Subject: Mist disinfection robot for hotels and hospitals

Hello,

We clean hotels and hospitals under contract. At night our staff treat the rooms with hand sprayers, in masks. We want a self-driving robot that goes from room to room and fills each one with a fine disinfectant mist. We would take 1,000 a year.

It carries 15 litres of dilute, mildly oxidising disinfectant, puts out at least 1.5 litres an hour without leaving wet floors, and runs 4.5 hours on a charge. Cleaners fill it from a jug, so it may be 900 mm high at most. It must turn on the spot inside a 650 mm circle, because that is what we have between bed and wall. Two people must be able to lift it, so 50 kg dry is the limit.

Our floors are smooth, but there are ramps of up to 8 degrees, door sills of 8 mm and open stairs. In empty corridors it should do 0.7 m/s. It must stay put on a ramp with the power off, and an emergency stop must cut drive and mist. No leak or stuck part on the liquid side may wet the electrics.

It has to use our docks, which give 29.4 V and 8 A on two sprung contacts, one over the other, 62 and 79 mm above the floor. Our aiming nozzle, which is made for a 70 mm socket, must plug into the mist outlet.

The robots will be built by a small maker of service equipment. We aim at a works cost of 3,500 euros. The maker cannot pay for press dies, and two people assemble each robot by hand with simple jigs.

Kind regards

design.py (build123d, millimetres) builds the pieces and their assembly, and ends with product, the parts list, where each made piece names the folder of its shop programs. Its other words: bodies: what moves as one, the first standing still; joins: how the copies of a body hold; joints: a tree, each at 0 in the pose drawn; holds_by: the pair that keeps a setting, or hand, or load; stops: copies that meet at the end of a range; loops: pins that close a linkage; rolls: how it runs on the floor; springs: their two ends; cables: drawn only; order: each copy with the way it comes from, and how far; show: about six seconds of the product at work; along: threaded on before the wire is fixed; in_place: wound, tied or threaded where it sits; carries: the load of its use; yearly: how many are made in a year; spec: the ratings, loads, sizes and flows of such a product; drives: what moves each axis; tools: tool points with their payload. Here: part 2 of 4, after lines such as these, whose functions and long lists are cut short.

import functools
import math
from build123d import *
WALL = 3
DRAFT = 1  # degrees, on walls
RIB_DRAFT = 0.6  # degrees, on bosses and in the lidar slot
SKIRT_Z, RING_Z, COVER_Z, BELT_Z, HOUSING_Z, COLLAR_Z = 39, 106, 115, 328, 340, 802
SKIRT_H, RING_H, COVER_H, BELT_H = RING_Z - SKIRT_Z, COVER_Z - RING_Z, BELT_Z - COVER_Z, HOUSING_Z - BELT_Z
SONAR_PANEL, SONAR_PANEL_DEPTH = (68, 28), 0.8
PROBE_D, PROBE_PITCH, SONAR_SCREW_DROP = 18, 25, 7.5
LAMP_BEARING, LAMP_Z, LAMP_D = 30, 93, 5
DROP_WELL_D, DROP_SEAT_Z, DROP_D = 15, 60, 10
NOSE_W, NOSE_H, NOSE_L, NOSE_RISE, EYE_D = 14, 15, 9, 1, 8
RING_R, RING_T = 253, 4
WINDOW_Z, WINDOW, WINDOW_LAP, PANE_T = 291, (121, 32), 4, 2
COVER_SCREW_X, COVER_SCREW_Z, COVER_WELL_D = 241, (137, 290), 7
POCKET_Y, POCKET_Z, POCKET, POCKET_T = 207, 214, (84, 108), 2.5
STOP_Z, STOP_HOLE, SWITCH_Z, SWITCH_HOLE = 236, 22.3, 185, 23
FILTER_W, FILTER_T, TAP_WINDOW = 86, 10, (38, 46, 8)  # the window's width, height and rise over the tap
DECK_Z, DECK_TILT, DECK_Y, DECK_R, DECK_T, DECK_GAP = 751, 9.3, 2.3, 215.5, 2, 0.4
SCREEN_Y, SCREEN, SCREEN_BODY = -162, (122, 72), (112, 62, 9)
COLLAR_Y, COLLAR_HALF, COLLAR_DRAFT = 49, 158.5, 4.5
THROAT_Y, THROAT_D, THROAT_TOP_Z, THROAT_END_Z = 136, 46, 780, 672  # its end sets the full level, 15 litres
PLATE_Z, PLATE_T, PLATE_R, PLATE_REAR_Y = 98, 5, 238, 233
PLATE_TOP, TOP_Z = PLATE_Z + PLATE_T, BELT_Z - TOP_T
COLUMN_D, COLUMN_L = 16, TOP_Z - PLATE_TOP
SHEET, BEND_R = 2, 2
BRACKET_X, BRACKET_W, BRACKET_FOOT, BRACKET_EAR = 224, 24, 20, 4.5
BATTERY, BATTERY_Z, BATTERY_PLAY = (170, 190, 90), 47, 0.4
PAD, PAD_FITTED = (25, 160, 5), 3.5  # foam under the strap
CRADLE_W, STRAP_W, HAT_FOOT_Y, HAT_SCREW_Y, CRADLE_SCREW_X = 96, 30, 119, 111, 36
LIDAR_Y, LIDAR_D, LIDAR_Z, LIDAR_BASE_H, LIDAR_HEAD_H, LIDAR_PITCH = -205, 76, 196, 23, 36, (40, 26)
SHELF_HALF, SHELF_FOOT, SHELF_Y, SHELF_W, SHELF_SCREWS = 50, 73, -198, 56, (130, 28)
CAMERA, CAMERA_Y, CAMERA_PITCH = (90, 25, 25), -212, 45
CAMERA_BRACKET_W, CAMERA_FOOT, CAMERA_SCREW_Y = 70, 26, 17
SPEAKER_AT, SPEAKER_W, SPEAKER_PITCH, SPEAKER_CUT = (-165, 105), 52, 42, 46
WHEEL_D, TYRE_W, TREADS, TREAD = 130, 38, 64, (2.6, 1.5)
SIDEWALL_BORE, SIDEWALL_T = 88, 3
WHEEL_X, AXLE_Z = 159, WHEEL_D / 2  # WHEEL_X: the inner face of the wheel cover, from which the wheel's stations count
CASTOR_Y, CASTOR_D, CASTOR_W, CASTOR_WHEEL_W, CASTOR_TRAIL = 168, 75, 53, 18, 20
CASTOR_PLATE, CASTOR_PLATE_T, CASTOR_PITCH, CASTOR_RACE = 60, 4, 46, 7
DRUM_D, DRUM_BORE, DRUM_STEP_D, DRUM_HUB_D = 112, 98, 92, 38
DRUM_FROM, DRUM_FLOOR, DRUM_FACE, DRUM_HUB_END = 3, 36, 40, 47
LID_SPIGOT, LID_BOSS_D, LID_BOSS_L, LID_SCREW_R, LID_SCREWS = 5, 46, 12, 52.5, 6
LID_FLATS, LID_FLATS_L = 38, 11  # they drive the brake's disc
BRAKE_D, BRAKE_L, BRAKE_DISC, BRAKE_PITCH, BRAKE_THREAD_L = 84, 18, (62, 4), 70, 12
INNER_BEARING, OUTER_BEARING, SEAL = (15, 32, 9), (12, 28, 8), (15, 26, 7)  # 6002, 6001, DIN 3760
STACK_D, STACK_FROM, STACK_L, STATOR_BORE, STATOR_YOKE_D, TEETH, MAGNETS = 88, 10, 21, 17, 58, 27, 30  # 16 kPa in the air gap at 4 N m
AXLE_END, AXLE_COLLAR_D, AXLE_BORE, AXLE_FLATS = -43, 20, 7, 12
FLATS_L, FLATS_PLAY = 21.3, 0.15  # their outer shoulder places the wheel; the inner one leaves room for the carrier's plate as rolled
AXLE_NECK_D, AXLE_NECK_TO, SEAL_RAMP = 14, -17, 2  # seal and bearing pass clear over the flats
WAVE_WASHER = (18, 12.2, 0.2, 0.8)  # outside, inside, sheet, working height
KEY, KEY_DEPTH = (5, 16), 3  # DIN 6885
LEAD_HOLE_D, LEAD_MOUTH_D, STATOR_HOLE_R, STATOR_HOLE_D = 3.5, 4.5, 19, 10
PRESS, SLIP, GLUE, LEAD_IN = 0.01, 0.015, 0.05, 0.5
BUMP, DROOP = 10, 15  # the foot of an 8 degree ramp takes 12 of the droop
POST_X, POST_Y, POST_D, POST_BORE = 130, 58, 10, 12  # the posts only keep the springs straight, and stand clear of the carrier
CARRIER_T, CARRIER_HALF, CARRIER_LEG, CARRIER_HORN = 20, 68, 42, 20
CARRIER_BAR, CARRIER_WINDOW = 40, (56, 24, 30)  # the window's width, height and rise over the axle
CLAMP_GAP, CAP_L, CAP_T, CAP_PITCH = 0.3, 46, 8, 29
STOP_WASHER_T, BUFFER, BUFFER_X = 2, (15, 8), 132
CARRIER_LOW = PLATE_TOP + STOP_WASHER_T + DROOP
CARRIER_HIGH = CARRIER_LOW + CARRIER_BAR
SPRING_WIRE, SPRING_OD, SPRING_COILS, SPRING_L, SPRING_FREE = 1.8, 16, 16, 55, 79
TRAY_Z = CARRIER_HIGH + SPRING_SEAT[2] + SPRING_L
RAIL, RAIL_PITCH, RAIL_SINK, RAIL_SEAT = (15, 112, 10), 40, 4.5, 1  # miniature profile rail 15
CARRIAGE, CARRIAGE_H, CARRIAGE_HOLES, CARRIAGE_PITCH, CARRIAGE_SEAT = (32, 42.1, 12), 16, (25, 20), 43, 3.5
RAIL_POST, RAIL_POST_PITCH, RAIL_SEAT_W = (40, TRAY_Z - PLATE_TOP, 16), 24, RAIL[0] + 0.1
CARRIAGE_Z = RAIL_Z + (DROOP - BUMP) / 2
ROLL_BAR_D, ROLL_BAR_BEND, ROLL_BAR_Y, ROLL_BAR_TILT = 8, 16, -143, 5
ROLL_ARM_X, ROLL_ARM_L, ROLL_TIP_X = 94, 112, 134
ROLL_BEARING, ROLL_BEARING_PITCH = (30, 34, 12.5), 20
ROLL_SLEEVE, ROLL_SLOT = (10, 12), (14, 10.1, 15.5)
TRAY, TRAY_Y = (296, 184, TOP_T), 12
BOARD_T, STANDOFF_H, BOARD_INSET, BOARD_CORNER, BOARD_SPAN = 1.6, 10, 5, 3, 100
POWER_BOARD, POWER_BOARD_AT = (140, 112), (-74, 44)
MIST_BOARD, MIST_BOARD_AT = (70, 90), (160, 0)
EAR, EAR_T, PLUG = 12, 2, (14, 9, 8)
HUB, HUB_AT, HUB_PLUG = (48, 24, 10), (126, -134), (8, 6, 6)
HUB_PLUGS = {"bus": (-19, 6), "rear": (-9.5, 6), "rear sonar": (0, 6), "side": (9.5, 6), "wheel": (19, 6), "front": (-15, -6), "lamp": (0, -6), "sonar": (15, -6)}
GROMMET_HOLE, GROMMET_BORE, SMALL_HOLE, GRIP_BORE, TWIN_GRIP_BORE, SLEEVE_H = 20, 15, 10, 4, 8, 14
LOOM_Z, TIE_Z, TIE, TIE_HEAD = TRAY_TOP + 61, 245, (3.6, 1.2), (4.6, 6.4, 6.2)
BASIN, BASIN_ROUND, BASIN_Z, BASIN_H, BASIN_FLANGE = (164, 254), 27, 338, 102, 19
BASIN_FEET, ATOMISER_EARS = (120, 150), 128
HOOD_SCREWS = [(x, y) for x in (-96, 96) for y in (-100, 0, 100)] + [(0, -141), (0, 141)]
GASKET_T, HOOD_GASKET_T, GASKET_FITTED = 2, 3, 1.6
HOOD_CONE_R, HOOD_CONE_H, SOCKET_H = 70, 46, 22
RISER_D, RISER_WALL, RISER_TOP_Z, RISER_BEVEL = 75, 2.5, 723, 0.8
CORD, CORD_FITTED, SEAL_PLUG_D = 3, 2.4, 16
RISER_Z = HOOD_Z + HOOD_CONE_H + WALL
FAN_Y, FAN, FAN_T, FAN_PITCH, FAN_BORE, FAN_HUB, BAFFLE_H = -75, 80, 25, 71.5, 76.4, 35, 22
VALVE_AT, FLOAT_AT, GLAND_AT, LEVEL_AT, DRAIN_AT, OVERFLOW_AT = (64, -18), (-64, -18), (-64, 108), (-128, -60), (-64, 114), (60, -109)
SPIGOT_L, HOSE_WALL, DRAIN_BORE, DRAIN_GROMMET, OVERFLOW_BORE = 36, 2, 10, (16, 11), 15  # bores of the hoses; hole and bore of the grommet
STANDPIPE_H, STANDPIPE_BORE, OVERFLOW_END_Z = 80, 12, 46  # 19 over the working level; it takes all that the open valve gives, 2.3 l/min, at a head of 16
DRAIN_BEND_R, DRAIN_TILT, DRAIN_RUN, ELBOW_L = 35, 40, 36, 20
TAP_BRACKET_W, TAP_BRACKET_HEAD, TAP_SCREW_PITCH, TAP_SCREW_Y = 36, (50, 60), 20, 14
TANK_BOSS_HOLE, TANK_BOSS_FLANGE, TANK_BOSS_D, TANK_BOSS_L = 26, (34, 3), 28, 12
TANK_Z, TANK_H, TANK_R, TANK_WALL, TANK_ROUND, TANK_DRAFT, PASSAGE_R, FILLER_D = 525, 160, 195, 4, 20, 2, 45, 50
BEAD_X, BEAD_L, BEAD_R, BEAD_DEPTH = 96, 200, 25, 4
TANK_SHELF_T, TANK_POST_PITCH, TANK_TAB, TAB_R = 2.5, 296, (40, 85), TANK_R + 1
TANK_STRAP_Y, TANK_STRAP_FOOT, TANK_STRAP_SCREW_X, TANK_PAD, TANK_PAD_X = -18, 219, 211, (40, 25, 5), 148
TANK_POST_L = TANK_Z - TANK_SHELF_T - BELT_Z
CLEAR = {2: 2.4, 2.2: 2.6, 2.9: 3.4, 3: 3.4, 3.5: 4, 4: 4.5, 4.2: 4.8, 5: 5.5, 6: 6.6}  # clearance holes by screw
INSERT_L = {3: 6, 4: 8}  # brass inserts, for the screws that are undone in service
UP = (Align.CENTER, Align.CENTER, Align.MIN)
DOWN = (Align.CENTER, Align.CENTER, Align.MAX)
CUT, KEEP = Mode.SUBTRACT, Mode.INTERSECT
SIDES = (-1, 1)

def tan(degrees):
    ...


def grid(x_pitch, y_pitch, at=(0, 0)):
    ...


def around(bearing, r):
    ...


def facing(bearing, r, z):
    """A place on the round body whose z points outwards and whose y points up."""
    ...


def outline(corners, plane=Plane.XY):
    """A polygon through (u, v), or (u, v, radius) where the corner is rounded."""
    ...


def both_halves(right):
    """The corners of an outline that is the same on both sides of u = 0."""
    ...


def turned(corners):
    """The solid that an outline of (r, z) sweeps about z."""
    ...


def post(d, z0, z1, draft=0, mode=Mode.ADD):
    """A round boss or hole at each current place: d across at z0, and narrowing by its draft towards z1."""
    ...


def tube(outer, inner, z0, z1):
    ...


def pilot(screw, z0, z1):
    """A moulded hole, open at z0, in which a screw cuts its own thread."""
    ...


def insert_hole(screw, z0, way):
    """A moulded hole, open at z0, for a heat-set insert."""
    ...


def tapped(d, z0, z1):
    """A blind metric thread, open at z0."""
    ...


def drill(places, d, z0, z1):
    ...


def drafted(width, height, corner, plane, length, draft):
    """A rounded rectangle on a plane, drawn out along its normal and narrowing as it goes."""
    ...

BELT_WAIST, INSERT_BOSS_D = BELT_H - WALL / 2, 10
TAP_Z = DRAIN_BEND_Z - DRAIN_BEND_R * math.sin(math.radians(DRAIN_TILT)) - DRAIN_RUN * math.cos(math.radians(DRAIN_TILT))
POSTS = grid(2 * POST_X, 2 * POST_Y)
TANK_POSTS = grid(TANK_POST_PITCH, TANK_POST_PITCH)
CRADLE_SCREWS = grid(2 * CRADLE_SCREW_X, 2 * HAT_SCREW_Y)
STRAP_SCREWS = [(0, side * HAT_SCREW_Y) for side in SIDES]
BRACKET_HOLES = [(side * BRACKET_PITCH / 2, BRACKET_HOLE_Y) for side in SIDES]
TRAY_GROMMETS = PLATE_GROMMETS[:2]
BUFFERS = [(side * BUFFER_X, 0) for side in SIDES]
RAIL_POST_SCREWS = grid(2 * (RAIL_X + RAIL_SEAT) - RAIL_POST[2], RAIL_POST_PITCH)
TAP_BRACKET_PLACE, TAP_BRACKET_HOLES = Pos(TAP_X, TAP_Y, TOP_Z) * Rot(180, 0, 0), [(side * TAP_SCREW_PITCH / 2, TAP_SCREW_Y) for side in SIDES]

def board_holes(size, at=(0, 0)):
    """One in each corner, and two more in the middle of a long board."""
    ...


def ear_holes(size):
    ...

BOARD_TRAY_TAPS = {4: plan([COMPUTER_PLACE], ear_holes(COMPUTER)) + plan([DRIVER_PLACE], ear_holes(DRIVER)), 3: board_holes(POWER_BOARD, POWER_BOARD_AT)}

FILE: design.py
def make_board_tray():
    """It ties both rail posts together and takes the springs' thrust."""
    with BuildPart() as tray:
        with BuildSketch():
            with Locations((0, TRAY_Y)):
                RectangleRounded(*TRAY[:2], 10)
        extrude(amount=TRAY[2])
        for places, d in [(POSTS + RAIL_POST_SCREWS, CLEAR[5]), (BUFFERS, CLEAR[4]), (TRAY_GROMMETS, GROMMET_HOLE)] + [(places, d) for d, places in BOARD_TRAY_TAPS.items()]:
            drill(places, d, 0, TRAY[2])
    return tray.part


def hat(half, rise, foot, width):
    """A strip bent to a hat across x: its feet stand on z = 0, its crown clears rise, its legs clear half to each side."""
    inner, outer = BEND_R, BEND_R + SHEET
    right = [(foot, 0), (foot, SHEET), (half + SHEET, SHEET, inner), (half + SHEET, rise + SHEET, outer)]
    under = [(half, rise, inner), (half, 0, outer)]
    left = [(-c[0], *c[1:]) for c in reversed(right)] + [(-c[0], *c[1:]) for c in reversed(under)]
    with BuildPart() as strip:
        extrude(outline(right + left + under, Plane.XZ), width / 2, both=True)
    return strip.part


CRADLE = (BATTERY[1] / 2 + BATTERY_PLAY, PLATE_Z - BATTERY_Z, HAT_FOOT_Y, CRADLE_W)
STRAP = (BATTERY[1] / 2 + BATTERY_PLAY, BATTERY_Z + BATTERY[2] + PAD_FITTED - PLATE_TOP, HAT_FOOT_Y, STRAP_W)
SHELF = (SHELF_HALF, LIDAR_Z - SHEET - PLATE_TOP, SHELF_FOOT, SHELF_W)
LIDAR_SCREWS = grid(*LIDAR_PITCH, (0, LIDAR_Y - SHELF_Y))


def make_battery_cradle():
    with BuildPart() as cradle:
        add(hat(*CRADLE))
        drill([at[::-1] for at in CRADLE_SCREWS + STRAP_SCREWS], CLEAR[4], 0, SHEET)  # the middle two clear the tips of the strap's screws
    return cradle.part


def make_battery_strap():
    with BuildPart() as strap:
        add(hat(*STRAP))
        drill([at[::-1] for at in STRAP_SCREWS], CLEAR[4], 0, SHEET)
    return strap.part


def make_lidar_shelf():
    with BuildPart() as shelf:
        add(hat(*SHELF))
        drill(grid(*SHELF_SCREWS), CLEAR[4], 0, SHEET)
        drill(LIDAR_SCREWS, CLEAR[3], SHELF[1], SHELF[1] + SHEET)
    return shelf.part


def angle(foot, leg, width):
    """A bent angle: the foot lies on z = 0 and runs to +y, the leg stands from y = 0 to one thickness."""
    with BuildPart() as strip:
        extrude(outline([(foot, 0), (foot, SHEET), (SHEET, SHEET, BEND_R), (SHEET, leg), (0, leg), (0, 0, BEND_R + SHEET)], Plane.YZ), width / 2, both=True)
    return strip.part


BRACKET_EYE = (COVER_SCREW_X - BRACKET_X, COVER_SCREW_Z[0] - PLATE_TOP)
BRACKET_NECK = BRACKET_EYE[1] - 3 * BRACKET_EAR
BRACKET_HEAD = [(-BRACKET_W / 2, BRACKET_NECK), (BRACKET_W / 2, BRACKET_NECK), (BRACKET_EYE[0] + BRACKET_EAR, BRACKET_EYE[1] - BRACKET_EAR, 3),
                (BRACKET_EYE[0] + BRACKET_EAR, BRACKET_EYE[1] + 1.5 * BRACKET_EAR, 3), (-BRACKET_W / 2, BRACKET_EYE[1] + 1.5 * BRACKET_EAR, 3)]


def make_cover_bracket():
    """Its eye is clamped between the bosses of the two base covers."""
    with BuildPart() as bracket:
        add(Pos(0, -SHEET / 2) * angle(BRACKET_FOOT + SHEET / 2, BRACKET_NECK, BRACKET_W))
        extrude(outline(BRACKET_HEAD, Plane.XZ), SHEET / 2, both=True)
        drill([Pos(BRACKET_EYE[0], 0, BRACKET_EYE[1]) * Rot(90, 0, 0)], CLEAR[3.5], -SHEET, SHEET)
        drill(BRACKET_HOLES, CLEAR[4], 0, SHEET)
    return bracket.part


CAMERA_DROP = TOP_Z - WINDOW_Z
CAMERA_LEG = CAMERA_DROP + CAMERA[2] / 2


def make_camera_bracket():
    with BuildPart() as bracket:
        add(angle(CAMERA_FOOT, CAMERA_LEG, CAMERA_BRACKET_W))
        drill([(side * CAMERA_PITCH / 2, CAMERA_SCREW_Y) for side in SIDES], CLEAR[4], 0, SHEET)
        drill([Pos(side * CAMERA_PITCH / 2, 0, CAMERA_DROP) * Rot(90, 0, 0) for side in SIDES], CLEAR[3], -SHEET, 0)
    return bracket.part


TAP_DROP = TOP_Z - TAP_Z
TAP_NECK = TAP_DROP - TAP_WINDOW[2] - TAP_BRACKET_HEAD[1] / 2 - 10
TAP_HEAD = [(TAP_BRACKET_W / 2, TAP_NECK), (TAP_BRACKET_HEAD[0] / 2, TAP_NECK + 10, 3), (TAP_BRACKET_HEAD[0] / 2, TAP_NECK + 10 + TAP_BRACKET_HEAD[1], 3)]
TAP_HOLE = 13.5  # for G1/4


def make_tap_bracket():
    """Its head closes the window in the rear cover."""
    with BuildPart() as bracket:
        add(angle(ELBOW_L + SHEET, TAP_NECK, TAP_BRACKET_W))
        extrude(outline(both_halves(TAP_HEAD), Plane.XZ), SHEET, dir=(0, 1, 0))
        drill([Pos(0, 0, TAP_DROP) * Rot(90, 0, 0)], TAP_HOLE, -SHEET, 0)
        drill(TAP_BRACKET_HOLES, CLEAR[4], 0, SHEET)
    return bracket.part


def spacer(d, length, thread):
    """A round bar, tapped three diameters deep at both ends."""
    with BuildPart() as bar:
        post(d, 0, length)
        chamfer(bar.edges().filter_by(GeomType.CIRCLE), LEAD_IN)
        tapped(thread, 0, 3 * thread)
        tapped(thread, length, length - 3 * thread)
    return bar.part


COLUMN, TANK_POST, GUIDE_POST = (COLUMN_D, COLUMN_L, 6), (COLUMN_D, TANK_POST_L, 6), (POST_D, TRAY_Z - PLATE_TOP, 5)


def make_column():
    return spacer(*COLUMN)


def make_tank_post():
    return spacer(*TANK_POST)


def make_guide_post():
    return spacer(*GUIDE_POST)


# ======== Suspension: the carrier lies flat, with its origin on the axle and y up

CARRIER_SOLE = CLAMP_GAP - AXLE_FLATS / 2
CARRIER_SEAT_W = AXLE_NECK_D + 0.1
BAR_LOW, BAR_HIGH, HORN_TOP = CARRIER_LOW - AXLE_Z, CARRIER_HIGH - AXLE_Z, TRAY_Z - BUFFER[1] - BUMP - AXLE_Z
CAP_THREAD_L, CAP_HOLES = 14, [(side * CAP_PITCH / 2, 0) for side in SIDES]


BRAKE_HOLES = [(side * BRAKE_PITCH / 2, 0) for side in SIDES]
CARRIAGES = [(0, CARRIAGE_Z - AXLE_Z + side * CARRIAGE_PITCH / 2) for side in SIDES]
CARRIAGE_SCREWS = [at for centre in CARRIAGES for at in grid(*CARRIAGE_HOLES, centre)]
GROOVE_W, GROOVE_ROUND = CARRIAGE[0] + 0.1, 5
GROOVE_FROM = CARRIAGES[0][1] - CARRIAGE_PITCH / 2 - GROOVE_ROUND
ROLL_BAR_PLACE = Pos(0, ROLL_BAR_Y, PLATE_TOP + ROLL_BEARING[2]) * Rot(ROLL_BAR_TILT, 0, 0)
ROLL_TIP = (ROLL_BAR_PLACE * Pos(0, ROLL_ARM_L)).position
ROLL_SLOTS = [(side * ROLL_TIP.Y, ROLL_TIP.Z - AXLE_Z) for side in SIDES]  # one at each end, so that the carrier fits both sides


def carrier_outline():
    with BuildSketch() as blank:
        add(outline(both_halves([(CARRIER_LEG, CARRIER_SOLE, 2), (CARRIER_LEG, BAR_LOW, 3), (CARRIER_HALF, BAR_LOW, 2), (CARRIER_HALF, BAR_HIGH, 2), (CARRIER_HORN, BAR_HIGH, 6), (CARRIER_HORN, HORN_TOP, 2)])))
        with Locations((0, CARRIER_WINDOW[2])):
            RectangleRounded(*CARRIER_WINDOW[:2], 8, mode=CUT)
    return blank.sketch


def make_carrier():
    """Its inner face lies on z = 0."""
    with BuildPart() as carrier:
        extrude(carrier_outline(), CARRIER_T)
        with Locations((0, 0, CARRIER_T / 2)):
            Box(CARRIER_SEAT_W, AXLE_FLATS, CARRIER_T, mode=CUT)
        with Locations(Pos(0, 0, CARRIER_T / 2) * Rot(-90, 0, 0)):
            with GridLocations(2 * POST_Y, 0, 2, 1):
                bore, mouth = POST_BORE / 2, POST_BORE / 2 + LEAD_IN
                add(turned([(0, BAR_LOW), (mouth, BAR_LOW), (bore, BAR_LOW + LEAD_IN), (bore, BAR_HIGH - LEAD_IN), (mouth, BAR_HIGH), (0, BAR_HIGH)]), mode=CUT)
            with GridLocations(CAP_PITCH, 0, 2, 1):
                tapped(5, CARRIER_SOLE, CARRIER_SOLE + CAP_THREAD_L)
        extrude(outline(both_halves([(GROOVE_W / 2, GROOVE_FROM, GROOVE_ROUND), (GROOVE_W / 2, HORN_TOP)])), CARRIAGE_SEAT, mode=CUT)  # it lines up both carriages
        with BuildSketch():
            with Locations(*ROLL_SLOTS):
                SlotOverall(*ROLL_SLOT[:2])
        extrude(amount=ROLL_SLOT[2], mode=CUT)
        drill(CARRIAGE_SCREWS, CLEAR[3], 0, CARRIER_T)
        drill(BRAKE_HOLES, CLEAR[4], 0, CARRIER_T)
    return carrier.part


RAIL_HOLES, RAIL_THREAD_L, RAIL_POST_THREAD_L = [(0, k * RAIL_PITCH) for k in (-1, 0, 1)], 9, 15
RAIL_POST_ENDS = [Pos(x * RAIL_POST_PITCH / 2, y * RAIL_POST[1] / 2, RAIL_SEAT - RAIL_POST[2] / 2) * Rot(y * 90, 0, 0) for x in SIDES for y in SIDES]


def make_rail_post():
    """Origin in the middle of the rail's seat, with y up."""
    with BuildPart() as bar:
        with Locations((0, 0, RAIL_SEAT)):
            Box(*RAIL_POST, align=DOWN)
        Box(RAIL_SEAT_W, RAIL_POST[1], RAIL_SEAT, align=UP, mode=CUT)
        with Locations(*RAIL_HOLES):
            tapped(3, 0, -RAIL_THREAD_L)
        with Locations(*RAIL_POST_ENDS):
            tapped(5, 0, RAIL_POST_THREAD_L)
    return bar.part


def make_anti_roll_bar():
    """It turns about x, and its arms point to +y."""
    with BuildPart() as bar:
        with BuildLine() as path:
            FilletPolyline(*both_halves([(ROLL_ARM_X, 0), (ROLL_ARM_X, ROLL_ARM_L), (ROLL_TIP_X, ROLL_ARM_L)][::-1]), radius=ROLL_BAR_BEND)
        with BuildSketch(Plane.YZ.offset(ROLL_TIP_X)):
            with Locations((ROLL_ARM_L, 0)):
                Circle(ROLL_BAR_D / 2)
        sweep(path=path.wire())
        chamfer(bar.faces().filter_by(Plane.YZ).edges(), LEAD_IN)
    return bar.part


def make_axle_cap():
    with BuildPart() as cap:
        with BuildSketch():
            RectangleRounded(CAP_L, CARRIER_T, 3)
        extrude(amount=CAP_T)
        drill(CAP_HOLES, CLEAR[5], 0, CAP_T)
    return cap.part


def ring(outer, inner, length):
    with BuildPart() as solid:
        tube(outer, inner, 0, length)
    return solid.part


def make_spring():
    return ring(SPRING_OD, SPRING_OD - 2 * SPRING_WIRE, SPRING_L)


STOP_WASHER = (CARRIER_T, POST_D - 0.2, STOP_WASHER_T)  # it is stretched onto its post


def make_stop_washer():
    return ring(*STOP_WASHER)


# ======== Hub motor: z runs outwards along the axle from the wheel cover's face, and y is up

COLLAR_FROM, AXLE_TIP = LID_SPIGOT, DRUM_FLOOR + OUTER_BEARING[2]
STACK_TO, CARRIER_AT = STACK_FROM + STACK_L, POST_X - WHEEL_X
FLATS_AT = CARRIER_AT + CARRIER_T / 2 + FLATS_PLAY - FLATS_L / 2
KEY_AT, LEAD_HOLE_AT = STACK_FROM + STACK_L / 2, (COLLAR_FROM + STACK_FROM) / 2
LID_SHOULDER = LID_SPIGOT - INNER_BEARING[2]
LID_HOLES = [around(k * 360 / LID_SCREWS, LID_SCREW_R) for k in range(LID_SCREWS)]
LID_THREAD_L = 9


def chamfered(corners):
    """A stepped lathe profile of (r, z), or (r, z, size) where the corner is broken at 45 degrees."""
    points = []
    for before, c, after in zip(corners[-1:] + corners, corners, corners[1:] + corners[:1]):
        points += [tuple(c[i] + c[2] * (o[i] - c[i]) / math.dist(o[:2], c[:2]) for i in (0, 1)) for o in (before, after)] if len(c) > 2 else [c]
    return points


# The outer rings turn and are pressed in (N7); the inner rings slide on, so that no force passes through the balls.
# The cover's bearing is bonded against the collar; the drum's floats (g6) on a wave washer. The stator is keyed and bonded.
AXLE_R = [INNER_BEARING[0] / 2 - SLIP, (STATOR_BORE - GLUE) / 2, (OUTER_BEARING[0] - SLIP) / 2]
LID_SEAT_R, DRUM_SEAT_R = INNER_BEARING[1] / 2 - PRESS, OUTER_BEARING[1] / 2 - PRESS
WAVE_SEAT = DRUM_FLOOR - WAVE_WASHER[3]
AXLE = [(0, AXLE_END), (AXLE_NECK_D / 2, AXLE_END, 1), (AXLE_NECK_D / 2, AXLE_NECK_TO), (AXLE_R[0], AXLE_NECK_TO + SEAL_RAMP), (AXLE_R[0], COLLAR_FROM), (AXLE_COLLAR_D / 2, COLLAR_FROM),
        (AXLE_COLLAR_D / 2, STACK_FROM), (AXLE_R[1], STACK_FROM), (AXLE_R[1], WAVE_SEAT, 0.5), (AXLE_R[2], WAVE_SEAT), (AXLE_R[2], AXLE_TIP, 0.5), (0, AXLE_TIP)]
DRUM_OUTSIDE = [(DRUM_D / 2, DRUM_FROM, 0.5), (DRUM_D / 2, DRUM_FACE, 1), (DRUM_HUB_D / 2, DRUM_FACE), (DRUM_HUB_D / 2, DRUM_HUB_END, 1), (0, DRUM_HUB_END)]
DRUM_INSIDE = [(0, AXLE_TIP + 1), (OUTER_BEARING[1] / 2 - 2, AXLE_TIP + 1), (OUTER_BEARING[1] / 2 - 2, AXLE_TIP), (DRUM_SEAT_R, AXLE_TIP), (DRUM_SEAT_R, DRUM_FLOOR, 0.5),
               (DRUM_STEP_D / 2, DRUM_FLOOR), (DRUM_STEP_D / 2, STACK_TO), (DRUM_BORE / 2, STACK_TO), (DRUM_BORE / 2, DRUM_FROM, 0.5)]
LID_OUTSIDE = [(LID_BOSS_D / 2, -LID_BOSS_L, 1), (LID_BOSS_D / 2, 0), (DRUM_D / 2, 0, 0.5), (DRUM_D / 2, DRUM_FROM), (DRUM_BORE / 2 - 0.02, DRUM_FROM), (DRUM_BORE / 2 - 0.02, LID_SPIGOT, 0.5)]
LID_INSIDE = [(LID_SEAT_R, LID_SPIGOT, 0.5), (LID_SEAT_R, LID_SHOULDER), (SEAL[1] / 2, LID_SHOULDER), (SEAL[1] / 2, -LID_BOSS_L, 0.5)]


def make_axle():
    with BuildPart() as axle:
        add(turned(chamfered(AXLE)))
        post(AXLE_BORE, AXLE_END, STACK_FROM, mode=CUT)
        with Locations(*[(0, side * AXLE_FLATS, FLATS_AT) for side in SIDES]):  # the carrier and its cap lie between their shoulders
            Box(AXLE_COLLAR_D, AXLE_FLATS, FLATS_L, mode=CUT)
        with BuildSketch(Plane((0, STATOR_BORE / 2 - KEY_DEPTH, KEY_AT), x_dir=(0, 0, 1), z_dir=(0, 1, 0))):
            SlotOverall(KEY[1], KEY[0])
        extrude(amount=KEY[0], mode=CUT)
        drill([Pos(0, 0, LEAD_HOLE_AT) * Rot(-90, 0, 0)], LEAD_HOLE_D, -AXLE_COLLAR_D, AXLE_COLLAR_D)  # the phases leave below, the sensors' cores above
        with Locations(*[Pos(0, side * AXLE_COLLAR_D / 2, LEAD_HOLE_AT) * Rot(side * 90, 0, 0) for side in SIDES]):
            post(LEAD_MOUTH_D, 0, 1, 45, CUT)
    return axle.part


def make_drum():
    with BuildPart() as drum:
        add(turned(chamfered(DRUM_OUTSIDE + DRUM_INSIDE)))
        with Locations(*LID_HOLES):
            tapped(3, DRUM_FROM, DRUM_FROM + LID_THREAD_L)
    return drum.part

def make_wheel_cover():
    with BuildPart() as lid:
        add(turned(chamfered(LID_OUTSIDE + LID_INSIDE)))
        with Locations((0, 0, -LID_BOSS_L)), PolarLocations((LID_FLATS + LID_BOSS_D) / 2, 4):
            Box(LID_BOSS_D, LID_BOSS_D, LID_FLATS_L, align=UP, mode=CUT)
        drill(LID_HOLES, CLEAR[3], 0, DRUM_FROM)
    return lid.part


def make_tyre():
    """Origin in its middle; its outer sidewall stops on the drum's face."""
    bore, half, lip = (DRUM_D + GLUE) / 2, TYRE_W / 2, SIDEWALL_BORE / 2
    with BuildPart() as tyre:
        add(turned(chamfered([(bore, -half, 1), (WHEEL_D / 2, -half, 2), (WHEEL_D / 2, half, 2), (lip, half, 1), (lip, half - SIDEWALL_T), (bore, half - SIDEWALL_T)])))
        with BuildSketch():
            with PolarLocations(WHEEL_D / 2, TREADS, 180 / TREADS):
                Rectangle(2 * TREAD[1], TREAD[0])
        extrude(amount=half, both=True, mode=CUT)
    return tyre.part


# ======== Sprayer

BASIN_MOUTH = [size + 2 * BASIN_H * tan(DRAFT) - 2 * WALL for size in BASIN]
BASIN_RIM = [size + 2 * BASIN_FLANGE + 2 * WALL for size in BASIN_MOUTH]
GASKET_OUTSIDE = (BASIN_MOUTH[0] + 20, BASIN_MOUTH[1] + 20, BASIN_ROUND + 9)
GASKET_INSIDE = (BASIN_MOUTH[0] + 1, BASIN_MOUTH[1] + 1, BASIN_ROUND - 1)
ATOMISER_SCREWS = [(side * ATOMISER_EARS / 2, COLLAR_Y) for side in SIDES]
ATOMISER_BOSS_H = 12
FAN_SCREWS = grid(FAN_PITCH, FAN_PITCH, (0, FAN_Y))


def basin_body(inset, rise=0):
    size = [s - 2 * inset + 2 * inset * tan(DRAFT) for s in BASIN]
    with BuildPart() as body:
        add(drafted(*size, BASIN_ROUND - inset, Plane.XY.offset(inset), BASIN_H - inset + rise, -DRAFT))
        fillet(body.edges().group_by(Axis.Z)[0], 2 * WALL - inset)
    return body.part


def make_mist_tray():
    """Origin in the middle of the floor's underside."""
    with BuildPart() as basin:
        add(basin_body(0))
        with BuildSketch(Plane.XY.offset(BASIN_H)):
            RectangleRounded(*BASIN_RIM, BASIN_ROUND + BASIN_FLANGE)
        extrude(amount=-WALL)
        add(basin_body(WALL, 1), mode=CUT)
        with Locations(*HOOD_SCREWS):
            post(INSERT_BOSS_D, BASIN_H - WALL, BASIN_H - 12.5, RIB_DRAFT)
            insert_hole(4, BASIN_H, -1)
        with Locations(*grid(*BASIN_FEET)):
            post(8.4, 0, BELT_Z - BASIN_Z, RIB_DRAFT)
            pilot(4.2, BELT_Z - BASIN_Z, 0.8)
        with Locations(*ATOMISER_SCREWS):
            post(7, WALL, WALL + ATOMISER_BOSS_H, RIB_DRAFT)
            pilot(3.5, WALL + ATOMISER_BOSS_H, WALL)
        with Locations(DRAIN_AT):
            post(DRAIN_BORE + 1.7, WALL / 2, -SPIGOT_L, RIB_DRAFT)
            post(DRAIN_BORE - 2, WALL, -SPIGOT_L, RIB_DRAFT, CUT)
        with Locations(OVERFLOW_AT):
            post(STANDPIPE_BORE + 2 * WALL, WALL, STANDPIPE_H, RIB_DRAFT)
            post(OVERFLOW_BORE + 1.5, 0, -SPIGOT_L, RIB_DRAFT)
            post(STANDPIPE_BORE, 0, STANDPIPE_H, -RIB_DRAFT, CUT)
            post(STANDPIPE_BORE, 0, -SPIGOT_L, -RIB_DRAFT, CUT)
    return basin.part


def make_hood_gasket():
    """Closed-cell EPDM sponge, 25 kPa at most at a quarter's squeeze: the thin flanges press it all the way between their screws."""
    with BuildPart() as gasket:
        with BuildSketch():
            RectangleRounded(*GASKET_OUTSIDE)
            RectangleRounded(*GASKET_INSIDE, mode=CUT)
        extrude(amount=HOOD_GASKET_T)
    return gasket.part


SOCKET_FLOOR = HOOD_CONE_H + WALL
SOCKET_TOP = SOCKET_FLOOR + SOCKET_H
CORD_SEAT = SOCKET_TOP - 2 * CORD


def make_hood():
    """Origin in the middle of its underside. The cone gathers the mist; the fan blows down the short duct, which keeps splashes off it."""
    neck, socket, seat = RISER_D / 2 - RISER_WALL, RISER_D / 2 + 0.2, RISER_D / 2 + CORD_FITTED
    with BuildPart() as hood:
        with BuildSketch():
            RectangleRounded(*BASIN_RIM, BASIN_ROUND + BASIN_FLANGE)
        extrude(amount=WALL)
        rim = Plane((0, 0, 0), x_dir=(1, 0, 0), z_dir=(0, 0, -1))
        add(drafted(BASIN_MOUTH[0] - 0.6, BASIN_MOUTH[1] - 0.6, BASIN_ROUND - 1.5, rim, 2 * WALL, 2 * DRAFT))
        add(drafted(BASIN_MOUTH[0] - 5, BASIN_MOUTH[1] - 5, BASIN_ROUND - 3.7, rim, 2 * WALL, -DRAFT), mode=CUT)
        with Locations((0, COLLAR_Y)):
            post(2 * HOOD_CONE_R, 0, WALL, mode=CUT)
            add(turned([(HOOD_CONE_R, 0), (HOOD_CONE_R + 4, 0), (HOOD_CONE_R + 2, WALL), (seat + 2.3, HOOD_CONE_H - 5), (seat + 1.8, SOCKET_TOP), (seat + 0.1, SOCKET_TOP), (seat, CORD_SEAT),
                        (socket + 0.2, CORD_SEAT), (socket, SOCKET_FLOOR), (neck, SOCKET_FLOOR), (neck, HOOD_CONE_H)]))
        with Locations((0, FAN_Y)):
            post(FAN_BORE + 5, 0, -BAFFLE_H, DRAFT)
            post(FAN_BORE, WALL, -BAFFLE_H, DRAFT, CUT)
        with Locations(*FAN_SCREWS):
            post(7, 0, -7, RIB_DRAFT)
            pilot(3.5, WALL, -5)
        with Locations(*HOOD_SCREWS):  # these stop the squeeze on the gasket
            post(8, 0, -GASKET_FITTED)
        drill(HOOD_SCREWS, CLEAR[4], -GASKET_FITTED, WALL)
        drill([VALVE_AT, FLOAT_AT, GLAND_AT], GROMMET_HOLE, 0, WALL)  # the atomiser's plug passes the last
    return hood.part


def make_riser():
    """Both ends are bevelled for the O-rings."""
    with BuildPart() as riser:
        tube(RISER_D, RISER_D - 2 * RISER_WALL, 0, RISER_TOP_Z - RISER_Z)
        chamfer(riser.edges().filter_by(GeomType.CIRCLE), RISER_BEVEL)
    return riser.part


def tank_body(inset):
    """The ring-shaped tank, with draft both ways from half height."""
    lean, low, high, middle = (TANK_H / 2 - inset) * tan(TANK_DRAFT), inset, TANK_H - inset, TANK_H / 2
    r, bore, mouth = TANK_R - inset, PASSAGE_R + inset, 2 * PASSAGE_R
    with BuildPart() as rod:
        with BuildSketch(Plane.XZ):
            SlotCenterToCenter(BEAD_L, 2 * (BEAD_R + inset), rotation=90)
            split(bisect_by=Plane.YZ)
        revolve(axis=Axis.Z)
    with BuildPart() as body:
        add(turned([(0, low), (r - lean, low, TANK_ROUND - inset), (r, middle), (r - lean, high, TANK_ROUND - inset), (0, high)]))
        with Locations((0, COLLAR_Y)):
            add(turned([(0, low - 1), (mouth, low - 1), (mouth, low), (bore + lean, low, 10 - inset), (bore, middle), (bore + lean, high, 10 - inset), (mouth, high), (mouth, high + 1), (0, high + 1)]), mode=CUT)
        for x in (-BEAD_X, BEAD_X):  # beads stiffen floor and roof
            for z, turn in ((BEAD_DEPTH - BEAD_R, 90), (TANK_H - BEAD_DEPTH + BEAD_R, -90)):
                add(Pos(x, 0, z) * Rot(turn, 0, 0) * rod.part, mode=CUT)
    return body.part


def make_tank():
    with BuildPart() as tank:
        add(tank_body(0))
        add(tank_body(TANK_WALL), mode=CUT)
        drill([VALVE_AT, LEVEL_AT], TANK_BOSS_HOLE, 0, TANK_WALL)
        drill([(0, THROAT_Y)], FILLER_D, TANK_H - TANK_WALL, TANK_H)
    return tank.part


TAB_FROM = TAB_R - TANK_SHELF_T
TANK_STRAP = (TAB_R, TANK_H + PAD_FITTED, TANK_STRAP_FOOT, STRAP_W)
TANK_STRAP_SCREWS = [(side * TANK_STRAP_SCREW_X, TANK_STRAP_Y) for side in SIDES]


def tank_shelf_floor():
    """With a tab at the front and at the rear, and an ear for the strap at each side."""
    corner, side, waist, ear = TANK_POST_PITCH / 2 + 14, TANK_TAB[0] / 2, TAB_FROM - 5, [TANK_STRAP_Y + k * STRAP_W / 2 for k in SIDES]
    right = [(side, -TAB_FROM), (side, -waist), (corner, -corner, 12), (waist, ear[0], 5), (TANK_STRAP_FOOT, ear[0], 3), (TANK_STRAP_FOOT, ear[1], 3), (waist, ear[1], 5),
             (corner, corner, 12), (side, waist), (side, TAB_FROM)]
    with BuildSketch() as floor:
        add(outline(both_halves(right)))
        for places, d in ((TANK_POSTS, CLEAR[6]), ([VALVE_AT, LEVEL_AT], TANK_BOSS_FLANGE[0] + 8), ([(0, COLLAR_Y)], 2 * PASSAGE_R + 10)):
            with Locations(*places):
                Circle(d / 2, mode=CUT)
    return floor.sketch


def make_tank_shelf():
    t = TANK_SHELF_T
    with BuildPart() as tab:
        extrude(outline([(TAB_FROM - 1, 0), (TAB_R + t, 0, 2 * t), (TAB_R + t, TANK_TAB[1]), (TAB_R, TANK_TAB[1]), (TAB_R, t, t), (TAB_FROM - 1, t)], Plane.XZ), TANK_TAB[0] / 2, both=True)
    with BuildPart() as shelf:
        extrude(tank_shelf_floor(), t)
        with PolarLocations(0, 2, 90):
            add(tab.part)
        drill(TANK_STRAP_SCREWS, 4, 0, t)  # M4
    return shelf.part


def make_tank_strap():
    """Tank, strap, shelf and feed valve lift off as one, without a spill."""
    with BuildPart() as strap:
        add(hat(*TANK_STRAP))
        drill([(x, 0) for x, _ in TANK_STRAP_SCREWS], CLEAR[4], 0, SHEET)
    return strap.part


def bare_board(size):
    with BuildPart() as board:
        with BuildSketch():
            RectangleRounded(*size, BOARD_CORNER)
        extrude(amount=BOARD_T)
        drill(board_holes(size), 3.2, 0, BOARD_T)
    return board.part


def make_power_board():
    return bare_board(POWER_BOARD)


def make_mist_board():
    return bare_board(MIST_BOARD)


# ======== Bought parts

HEADS = {"ISO4762": {3: (5.5, 3, 2.5), 4: (7, 4, 3), 5: (8.5, 5, 4)}, "ISO7380": {3: (5.7, 1.65, 2), 4: (7.6, 2.2, 2.5), 5: (9.5, 2.75, 3), 6: (10.5, 3.3, 4)},
         "ISO7045": {2: (4, 1.6, 2.2), 3: (5.6, 2.4, 3)}, "TAPPING": {2.2: (4.2, 1.8, 2.2), 2.9: (5.5, 2.4, 3), 3.5: (6.6, 2.9, 3.8), 4.2: (8, 3.5, 4.4)}}  # across, high, drive
SCREWS = {
    "Column screw": "ISO7380 M6x16", "Post screw": "ISO7380 M5x16", "Cap screw": "ISO7380 M5x20", "Castor screw": "ISO7380 M5x16",
    "Bracket screw": "ISO7380 M4x6", "Battery screw": "ISO7380 M4x6", "Shelf screw": "ISO7380 M4x6", "Module screw": "ISO7380 M4x6", "Skirt screw": "ISO7380 M4x8",
    "Wheel screw": "ISO7380 M3x10", "Sensor screw": "ISO7045 M3x6", "Board screw": "ISO7045 M3x6", "Strip screw": "ISO7045 M3x6", "Sonar screw": "ISO7045 M2x6",
    "Rail screw": "ISO4762 M3x12", "Carriage screw": "ISO4762 M3x20", "Brake screw": "ISO7380 M4x30", "Bearing screw": "ISO4762 M5x30", "Terminal screw": "ISO7045 M3x12",
    "Cover screw": "ISO7045 M3x10", "Housing screw": "ISO7380 M4x12", "Hood screw": "ISO7380 M4x12", "Strap screw": "ISO7380 M4x6",
    "Foot screw": "TAPPING 4.2x13", "Fan screw": "TAPPING 3.5x32", "Atomiser screw": "TAPPING 3.5x13",
    "Collar screw": "TAPPING 2.9x13", "Charge block screw": "TAPPING 2.9x13", "Side block screw": "TAPPING 2.2x9.5",
}


@functools.cache
def make_screw(name):
    standard, size = name.split()
    d, length = (float(v) for v in size.lstrip("M").split("x"))
    across, high, drive = HEADS[standard][d]
    tip = (d / 10, 0.8 * d) if standard == "TAPPING" else (0.38 * d, 0.12 * d)
    crown = [(across / 2, high, high / 10)] if standard == "ISO4762" else [(across / 2, high / 4), (0.4 * across, 0.7 * high), (0.27 * across, high)]
    with BuildPart() as screw:
        add(turned([(0, -length), (tip[0], -length), (d / 2, tip[1] - length), (d / 2, 0), (across / 2, 0), *crown, (0, high)]))
        with BuildSketch(Plane.XY.offset(high)):
            if standard in ("ISO4762", "ISO7380"):
                RegularPolygon(drive / 2, 6, major_radius=False)
            else:
                Rectangle(drive, drive / 5)
                Rectangle(drive / 5, drive)
        extrude(amount=-0.6 * high, mode=CUT)
    return screw.part


def make_lock_nut(d):
    """ISO 10511."""
    flats, hexagon, high = {4: (7, 3.2, 5), 5: (8, 4.7, 6.2)}[d]
    with BuildPart() as nut:
        with BuildSketch():
            RegularPolygon(flats / 2, 6, major_radius=False)
        extrude(amount=hexagon)
        post(0.94 * flats, hexagon, high, 15)
        post(d, 0, high, mode=CUT)
    return nut.part


def make_standoff():
    with BuildPart() as standoff:
        with BuildSketch():
            RegularPolygon(5.5 / 2, 6, major_radius=False)
        extrude(amount=STANDOFF_H)
        post(3, -6, 0)
        post(3, STANDOFF_H - 6, STANDOFF_H, mode=CUT)
    return standoff.part


def make_insert(d):
    with BuildPart() as insert:
        tube(d + 1, d, -INSERT_L[d], 0)
    return insert.part


def make_grommet(hole, bore, panel, sleeve=0):
    """The panel reaches from z = 0 down; the cone is pushed through it."""
    lip, r, barb = hole / 2 + 2.5, hole / 2, hole / 2 + 0.8
    top = [(bore / 2, sleeve), (bore / 2 + 1.5, sleeve), (bore / 2 + 2, 2)] if sleeve else [(bore / 2, 2)]
    return turned(top + [(lip, 2, 1), (lip, 0), (r, 0), (r, -panel), (barb, -panel), (barb, -panel - 0.5), (r - 0.8, -panel - 2), (bore / 2, -panel - 2)])


def make_lead_sleeve():
    """Origin in the axle's end; it seals the bore and grips the motor's lead."""
    r = AXLE_BORE / 2 + 0.2
    return turned([(GRIP_BORE / 2 + 0.3, -2), (5, -2, 0.8), (5, 0), (r, 0), (r, 10, 0.8), (GRIP_BORE / 2 + 0.3, 10)])


def make_cable_tie(lead_d):
    """Round a column at the origin and a lead beside it on +x."""
    reach = (COLUMN_D + lead_d) / 2
    cos = (COLUMN_D - lead_d) / 2 / reach
    sin = math.sqrt(1 - cos * cos)
    with BuildPart() as tie:
        with Locations((-(COLUMN_D + TIE_HEAD[0]) / 2, 0)):
            Box(*TIE_HEAD)
        with BuildSketch():
            for grow, mode in ((TIE[1], Mode.ADD), (0, CUT)):
                big, small = COLUMN_D / 2 + grow, lead_d / 2 + grow
                Circle(big, mode=mode)
                with Locations((reach, 0)):
                    Circle(small, mode=mode)
                Polygon((big * cos, -big * sin), (reach + small * cos, -small * sin), (reach + small * cos, small * sin), (big * cos, big * sin), align=None, mode=mode)
        extrude(amount=TIE[0] / 2, both=True)
    return tie.part


def make_pad(size):
    with BuildPart() as pad:
        Box(*size, align=UP)
    return pad.part


def rail_section(play):
    half, high = RAIL[0] / 2 + play, RAIL[2] + play
    waist = [(half, 4.5), (half - 1.2, 5.8), (half - 1.2, 6.8), (half, 8)]
    return outline(both_halves([(half, 0), *waist, (half, high - 0.5), (half - 0.5, high)]), Plane.XZ)


def make_rail():
    """Along y, standing on z = 0."""
    with BuildPart() as rail:
        extrude(rail_section(0), RAIL[1] / 2, both=True)
        drill(RAIL_HOLES, 3.5, 0, RAIL[2])
        drill(RAIL_HOLES, 6, RAIL[2] - RAIL_SINK, RAIL[2])
    return rail.part


CARRIAGE_THREAD_L = 4


def make_carriage():
    """Origin in the rail's underside."""
    with BuildPart() as carriage:
        with Locations((0, 0, CARRIAGE_H)):
            Box(CARRIAGE[0], 26.7, CARRIAGE[2], align=DOWN)
        with Locations((0, 0, CARRIAGE_H - CARRIAGE[2])):  # the end caps
            Box(CARRIAGE[0] - 1, CARRIAGE[1], CARRIAGE[2] - 0.6, align=UP)
        extrude(rail_section(0.05), CARRIAGE[1], both=True, mode=CUT)
        drill(grid(*CARRIAGE_HOLES), 3, CARRIAGE_H - CARRIAGE_THREAD_L, CARRIAGE_H)
    return carriage.part


def make_roll_bearing():
    """One half, with the bar's axis along x in its top."""
    with BuildPart() as half:
        Box(*ROLL_BEARING, align=DOWN)
        fillet(half.edges().filter_by(Axis.Z), 3)
        Cylinder(ROLL_BAR_D / 2 + 0.1, ROLL_BEARING[0], rotation=(0, 90, 0), mode=CUT)
        drill([(0, side * ROLL_BEARING_PITCH / 2) for side in SIDES], CLEAR[5], -ROLL_BEARING[2], 0)
    return half.part


def make_roll_sleeve():
    return ring(ROLL_SLEEVE[0], ROLL_BAR_D - GLUE, ROLL_SLEEVE[1])


BRAKE_DISC_AT = BRAKE_L - BRAKE_DISC[1] - 3


def make_brake_body():
    """Coil, springs, armature and end plate; its back lies on z = 0."""
    with BuildPart() as body:
        tube(BRAKE_D, LID_BOSS_D + 1, 0, BRAKE_L)
        post(BRAKE_DISC[0] + 1, BRAKE_DISC_AT - 0.1, BRAKE_DISC_AT + BRAKE_DISC[1] + 0.1, mode=CUT)
        drill(BRAKE_HOLES, 4, 0, BRAKE_THREAD_L)
    return body.part


def make_brake_disc():
    with BuildPart() as disc:
        with BuildSketch(Plane.XY.offset(BRAKE_DISC_AT)):
            Circle(BRAKE_DISC[0] / 2)
            RectangleRounded(LID_FLATS + 0.1, LID_FLATS + 0.1, 6, mode=CUT)
        extrude(amount=BRAKE_DISC[1])
    return disc.part


def make_wave_washer():
    outer, inner, sheet, high = WAVE_WASHER
    wave, turns = (high - sheet) / 2, [math.radians(degrees) for degrees in range(0, 360, 10)]
    rims = [Edge.make_spline([(d / 2 * math.cos(a), d / 2 * math.sin(a), wave + wave * math.cos(3 * a)) for a in turns], periodic=True) for d in (inner, outer)]
    with BuildPart() as washer:
        extrude(Face.make_surface_from_curves(*rims), amount=sheet, dir=(0, 0, 1))
    return washer.part


TERMINAL_T, TERMINAL_L, TERMINAL_BARREL = 0.8, 16, 4
PLAIN_WASHER, LOCK_WASHER = (7, 3.2, 0.5), (6.2, 3.1, 0.8)  # ISO 7089 and DIN 127, M3


def make_ring_terminal():
    """The lead leaves along +x."""
    with BuildPart() as terminal:
        with BuildSketch():
            Circle(3.3)
            Rectangle(5.5, 3.4, align=(Align.MIN, Align.CENTER))
            Circle(1.6, mode=CUT)
        extrude(amount=TERMINAL_T)
        with Locations(Pos(0, 0, TERMINAL_BARREL / 2) * Rot(0, 90, 0)):
            post(TERMINAL_BARREL + 0.9, 5, TERMINAL_L)
            post(TERMINAL_BARREL - 1, TERMINAL_L - 5, TERMINAL_L, mode=CUT)
    return terminal.part


def make_buffer():
    with BuildPart() as buffer:
        post(BUFFER[0], -BUFFER[1], 0)
        fillet(buffer.edges().sort_by(Axis.Z)[0], 2)
        post(4, 0, 10)
    return buffer.part


def make_inner_ring(bearing):
    return ring(bearing[0] + 0.32 * (bearing[1] - bearing[0]), bearing[0], bearing[2])


def make_outer_ring(bearing):
    """With its balls and both seals."""
    bore, outer, width = bearing
    inner, race = bore / 2 + 0.16 * (outer - bore) + 0.05, outer / 2 - 0.16 * (outer - bore)
    return turned([(inner, 0.3), (race, 0.3), (race, 0), (outer / 2, 0, 0.3), (outer / 2, width, 0.3), (race, width), (race, width - 0.3), (inner, width - 0.3)])


def make_shaft_seal():
    r, outer, width = AXLE_R[0], SEAL[1] / 2, SEAL[2]
    return turned([(r + 1.5, 0), (outer, 0, 0.5), (outer, width, 0.5), (outer - 1.4, width), (outer - 1.4, 2), (r + 2.2, 2), (r + 2.2, width - 0.4), (r + 1.5, width - 0.4), (r, 0.72 * width), (r + 1.4, 2)])


def make_key():
    with BuildPart() as key:
        with BuildSketch():
            SlotOverall(KEY[1], KEY[0])
        extrude(amount=KEY[0])
    return key.part


TOOTH_W, TOOTH_TIP, COIL_W, COIL_END = 3, (1.5, 8), 5.6, 3


def make_stator_core():
    with BuildPart() as core:
        with BuildSketch():
            with PolarLocations(STACK_D / 2, TEETH):
                Rectangle(STACK_D - STATOR_YOKE_D + 2, TOOTH_W)
                Rectangle(2 * TOOTH_TIP[0], TOOTH_TIP[1])
            Circle(STACK_D / 2, mode=KEEP)
            Circle(STATOR_YOKE_D / 2)
            Circle(STATOR_BORE / 2, mode=CUT)
            with Locations((0, STATOR_BORE / 2)):
                Rectangle(KEY[0], 2 * (KEY[0] - KEY_DEPTH) + 0.6, mode=CUT)
            with PolarLocations(STATOR_HOLE_R, 6, 30):  # the phases pass through the lowest
                Circle(STATOR_HOLE_D / 2, mode=CUT)
        extrude(amount=STACK_L)
    return core.part


def make_stator_windings():
    start, end = STATOR_YOKE_D / 2 + 0.5, STACK_D / 2 - TOOTH_TIP[0] - 0.1
    with BuildPart() as coil:
        with BuildSketch(Plane.YZ.offset(start)):
            with Locations((0, STACK_L / 2)):
                SlotOverall(STACK_L + 2 * COIL_END, COIL_W, rotation=90)
                Rectangle(TOOTH_W, STACK_L, mode=CUT)
        extrude(amount=end - start)
    with BuildPart() as windings:
        tube(2 * start + 4, 2 * start + 1, STACK_L + 0.5, STACK_L + 2)  # the links between the coils
        with PolarLocations(0, TEETH):
            add(coil.part)
    return windings.part


def make_magnet_rotor():
    iron = DRUM_BORE / 2 - 2
    with BuildPart() as rotor:
        with BuildSketch():
            Circle((DRUM_BORE - GLUE) / 2)
            Circle(STACK_D / 2 + 0.5, mode=CUT)
            with PolarLocations(iron - 2, MAGNETS):
                Rectangle(4, 1, mode=CUT)
        extrude(amount=STACK_L)
    return rotor.part


ENCODER_R = 19.5


def make_hall_board():
    """Half a ring, which leaves the stator's lower holes open."""
    with BuildPart() as board:
        tube(STATOR_YOKE_D - 2, AXLE_COLLAR_D + 8, -BOARD_T, 0)
        split(bisect_by=Plane.XZ, keep=Keep.BOTTOM)
        with Locations((0, ENCODER_R, -BOARD_T)):  # the encoder's reader
            Box(4, 3, 1, align=DOWN)
        with PolarLocations(0, 3, 180 / TEETH, 9 * 360 / TEETH):  # three Hall sensors, three slots apart, reach between the coils to the magnets' ends
            with Locations(((STATOR_YOKE_D + STACK_D) / 4 - 1, 0, -BOARD_T)):
                Box((STACK_D - STATOR_YOKE_D) / 2 + 1, 1, 0.4, align=UP)
            with Locations((STACK_D / 2 - 0.75, 0)):
                Box(1.5, 4, 3, align=DOWN)
    return board.part


def make_encoder_ring():
    return ring(2 * ENCODER_R + 4, 2 * ENCODER_R - 4, 1.5)


CASTOR_AXLE = Pos(CASTOR_TRAIL, 0, CASTOR_D / 2 - PLATE_Z) * Rot(90, 0, 0)
CASTOR_PIN_END = -CASTOR_PLATE_T - CASTOR_RACE - 30


def make_castor_mount():
    with BuildPart() as mount:
        with BuildSketch():
            RectangleRounded(CASTOR_PLATE, CASTOR_PLATE, 4)
        extrude(amount=-CASTOR_PLATE_T)
        drill(grid(CASTOR_PITCH, CASTOR_PITCH), CLEAR[5], -CASTOR_PLATE_T, 0)
        post(0.72 * CASTOR_PLATE, -CASTOR_PLATE_T - CASTOR_RACE, 0)
        post(10, CASTOR_PIN_END, 0)
    return mount.part


def make_castor_hood():
    gap = CASTOR_W - 2 * CASTOR_WHEEL_W
    with BuildPart() as hood:
        with Locations(CASTOR_AXLE):
            Cylinder(CASTOR_D / 2 + 3, CASTOR_W - 1)
        split(bisect_by=Plane.XY.offset(0.7 * CASTOR_D - PLATE_Z))
        post(gap + 5, CASTOR_PIN_END - 4, -CASTOR_PLATE_T - CASTOR_RACE - 0.2)
        with Locations(CASTOR_AXLE):
            Cylinder(0.44 * CASTOR_D, gap)
            for side in SIDES:
                post(CASTOR_D + 2, side * gap / 2, side * CASTOR_W, mode=CUT)
            Cylinder(3, CASTOR_W - 8)
        post(10.2, CASTOR_PIN_END - 0.2, 0, mode=CUT)
    return hood.part


def make_castor_wheel():
    inner, outer, r = CASTOR_W / 2 - CASTOR_WHEEL_W + 0.3, CASTOR_W / 2, CASTOR_D / 2
    return turned([(3.1, inner), (r, inner, 2), (r, outer, 2), (0.72 * r, outer), (0.72 * r, outer - 1.5), (9, outer - 1.5), (9, outer), (0, outer), (0, outer - 3.9), (3.1, outer - 3.9)])


def make_battery():
    with BuildPart() as pack:
        Box(*BATTERY, align=UP)
        fillet(pack.edges(), 5)
    return pack.part


COMPUTER_PLUGS = {"power": (30, 33), "link": (10, 33), "driver": (-30, 33), "lidar": (-34, 11), "camera": (-34, -11), "screen": (-30, -33), "speaker": (30, -33)}
DRIVER_PLUGS = {"power": (-45, 18), "bus": (20, 18), "right": (-52, -15), "left": (52, -15)}
BOOSTER_PLUGS = {"in": (-16, 28), "out": (16, 28)}


def make_module(size, plugs):
    """A finned metal case with two screw ears, and its leads' keyed plugs in their sockets on top."""
    with BuildPart() as module:
        Box(*size, align=UP)
        with Locations((0, 0, size[2])):
            with GridLocations(6, 0, int(size[0] / 12), 1):
                Box(3, size[1] / 3, 16, mode=CUT)
            with Locations(*plugs.values()):
                Box(*PLUG, align=UP)
        Box(size[0] + 2 * EAR, size[1], EAR_T, align=UP)
        drill(ear_holes(size), CLEAR[4], 0, EAR_T)
    return module.part


def make_sensor_hub():
    """With its leads' keyed plugs in their sockets."""
    with BuildPart() as hub:
        Box(*HUB, align=UP)
        fillet(hub.edges().filter_by(Axis.Z), 3)
        with Locations(*[(*at, HUB[2]) for at in HUB_PLUGS.values()]):
            Box(*HUB_PLUG, align=UP)
    return hub.part


def make_lidar_base():
    with BuildPart() as base:
        post(LIDAR_D + 2, 0, LIDAR_BASE_H)
        chamfer(base.edges().sort_by(Axis.Z)[-1], 1)
        post(20, 0, LIDAR_BASE_H + 10)
        with Locations((0, LIDAR_D / 2, 4)):
            Box(*PLUG, align=UP)
        drill(grid(*LIDAR_PITCH), 3, 0, 6)
    return base.part


def make_lidar_head():
    with BuildPart() as head:
        post(LIDAR_D, 0.3, LIDAR_HEAD_H)
        fillet(head.edges().sort_by(Axis.Z)[-1], 3)
        post(20.2, 0, 10.2, mode=CUT)
        drill([facing(180 + side * 16, LIDAR_D / 2, LIDAR_HEAD_H / 2) for side in SIDES], 12, -2, 1)  # sender and receiver
    return head.part


def make_camera():
    """Origin in the middle of its back, looking along z."""
    with BuildPart() as camera:
        with BuildSketch():
            SlotOverall(CAMERA[0], CAMERA[2])
        extrude(amount=CAMERA[1])
        drill([(x, 0) for x in (-32, -16, 8, 32)], 9, CAMERA[1] - 1, CAMERA[1])
        drill([(side * CAMERA_PITCH / 2, 0) for side in SIDES], 3, 0, 6)
    return camera.part


def make_screen():
    """Origin in the underside of its cover glass."""
    with BuildPart() as screen:
        with BuildSketch():
            RectangleRounded(*SCREEN, 1)
        extrude(amount=DECK_T)
        Box(*SCREEN_BODY, align=DOWN)
    return screen.part


SONAR_FRONT, SONAR_BACK, SONAR_PLUG_X = -WALL - 1.3, -WALL - 11, 14


def make_sonar():
    """Origin in the skirt's outer face."""
    with BuildPart() as sonar:
        with BuildSketch(Plane.XY.offset(SONAR_BACK)):
            RectangleRounded(PROBE_PITCH + PROBE_D + 3, PROBE_D + 2, 4)
        extrude(amount=SONAR_FRONT - SONAR_BACK)
        with GridLocations(PROBE_PITCH, 0, 2, 1):
            post(PROBE_D - 0.5, SONAR_FRONT, -SONAR_PANEL_DEPTH)
        with Locations((0, -SONAR_SCREW_DROP)):
            post(4.6, SONAR_FRONT, -WALL)
            post(2, -WALL - 6, -WALL, mode=CUT)
    return sonar.part


def make_barrel_sensor(hole, length, body, depth):
    """A barrel along z that is bonded into a hole, with a wider body behind its shoulder and a sunk lens."""
    r = hole / 2 - GLUE
    return turned([(0, -depth), (body / 2, -depth), (body / 2, 0), (r, 0), (r, length), (r - 1, length), (r - 1, length - 0.3), (0, length - 0.3)])


SIDE_SENSOR, DROP_SENSOR, LAMP = (EYE_D, SHEET, 9.2, 16), (DROP_D, 7, 13, 9), (LAMP_D, WALL + 0.3, 5.8, 5)


def make_ring_leds():
    return ring(2 * (RING_R - RING_T) - 0.3, 2 * (RING_R - RING_T) - 4, RING_H - WALL - 0.5)


def make_speaker():
    """The cone looks down through the plate."""
    with BuildPart() as speaker:
        with BuildSketch():
            RectangleRounded(SPEAKER_W, SPEAKER_W, 5)
        extrude(amount=SHEET)
        add(turned([(0, 0), (24, 0), (24, 4), (14, 18), (18, 18), (18, 32, 2), (0, 32)]))
        add(turned([(0, 0), (22, 0), (7, 12), (0, 9)]), mode=CUT)
        drill(grid(SPEAKER_PITCH, SPEAKER_PITCH), CLEAR[3], 0, SHEET)
    return speaker.part


STOP_D, STOP_COLLAR, STOP_RISE, STOP_TRAVEL, STOP_THREAD_L, STOP_DEEP = 22, (29.5, 11), 39, 5, 13, 47


def make_stop_body(deep=STOP_THREAD_L):
    with BuildPart() as body:
        post(STOP_COLLAR[0], 0, STOP_COLLAR[1])
        fillet(body.edges().sort_by(Axis.Z)[-1], 1.2)
        post(STOP_D, -deep, 0)
        post(18.3, STOP_COLLAR[1] - STOP_TRAVEL - 1, STOP_COLLAR[1], mode=CUT)
    return body.part


def make_stop_head():
    return turned([(0, STOP_COLLAR[1] - 1), (9, STOP_COLLAR[1] - 1), (9, 20), (15, 20, 1.5), (15, STOP_RISE, 9), (0, STOP_RISE)])


def make_stop_nut():
    with BuildPart() as nut:
        tube(29, STOP_D, -POCKET_T - 6, -POCKET_T)
        with PolarLocations(14.5, 12):
            post(3, -POCKET_T - 6, -POCKET_T, mode=CUT)
    return nut.part


def make_stop_contacts():
    with BuildPart() as contacts:
        with Locations((0, 0, -STOP_THREAD_L)):
            Box(STOP_COLLAR[0], STOP_COLLAR[0], 6, align=DOWN)
            with GridLocations(10, 0, 2, 1):
                Box(9.7, 38, STOP_DEEP - STOP_THREAD_L, align=DOWN)
    return contacts.part


SWITCH_DEEP, SWITCH_BALL = 25, 9.6


def make_switch_body():
    r = SWITCH_HOLE / 2 - 0.15
    with BuildPart() as body:
        add(turned([(0, -17), (r, -17), (r, 0), (13, 0), (13, 2.2, 1), (0, 2.2)]))
        for side in SIDES:  # sprung wings
            extrude(outline([(side * x, z) for x, z in ((r - 1, -POCKET_T), (r + 0.75, -POCKET_T), (r - 0.2, -16), (r - 1, -16))], Plane.XZ), 2.5, both=True)
        Sphere(SWITCH_BALL + 0.2, mode=CUT)
        with Locations(*[(0, side * 3.5, -SWITCH_DEEP) for side in SIDES]):
            Box(6.3, 0.8, 9, align=UP)
    return body.part

def make_switch_rocker():
    with BuildPart() as rocker:
        Sphere(SWITCH_BALL)
        split(bisect_by=Plane.XY.offset(-SWITCH_BALL / 2))
        split(bisect_by=Plane(Rot(10, 0, 0) * Pos(0, 0, 3)), keep=Keep.BOTTOM)
    return rocker.part
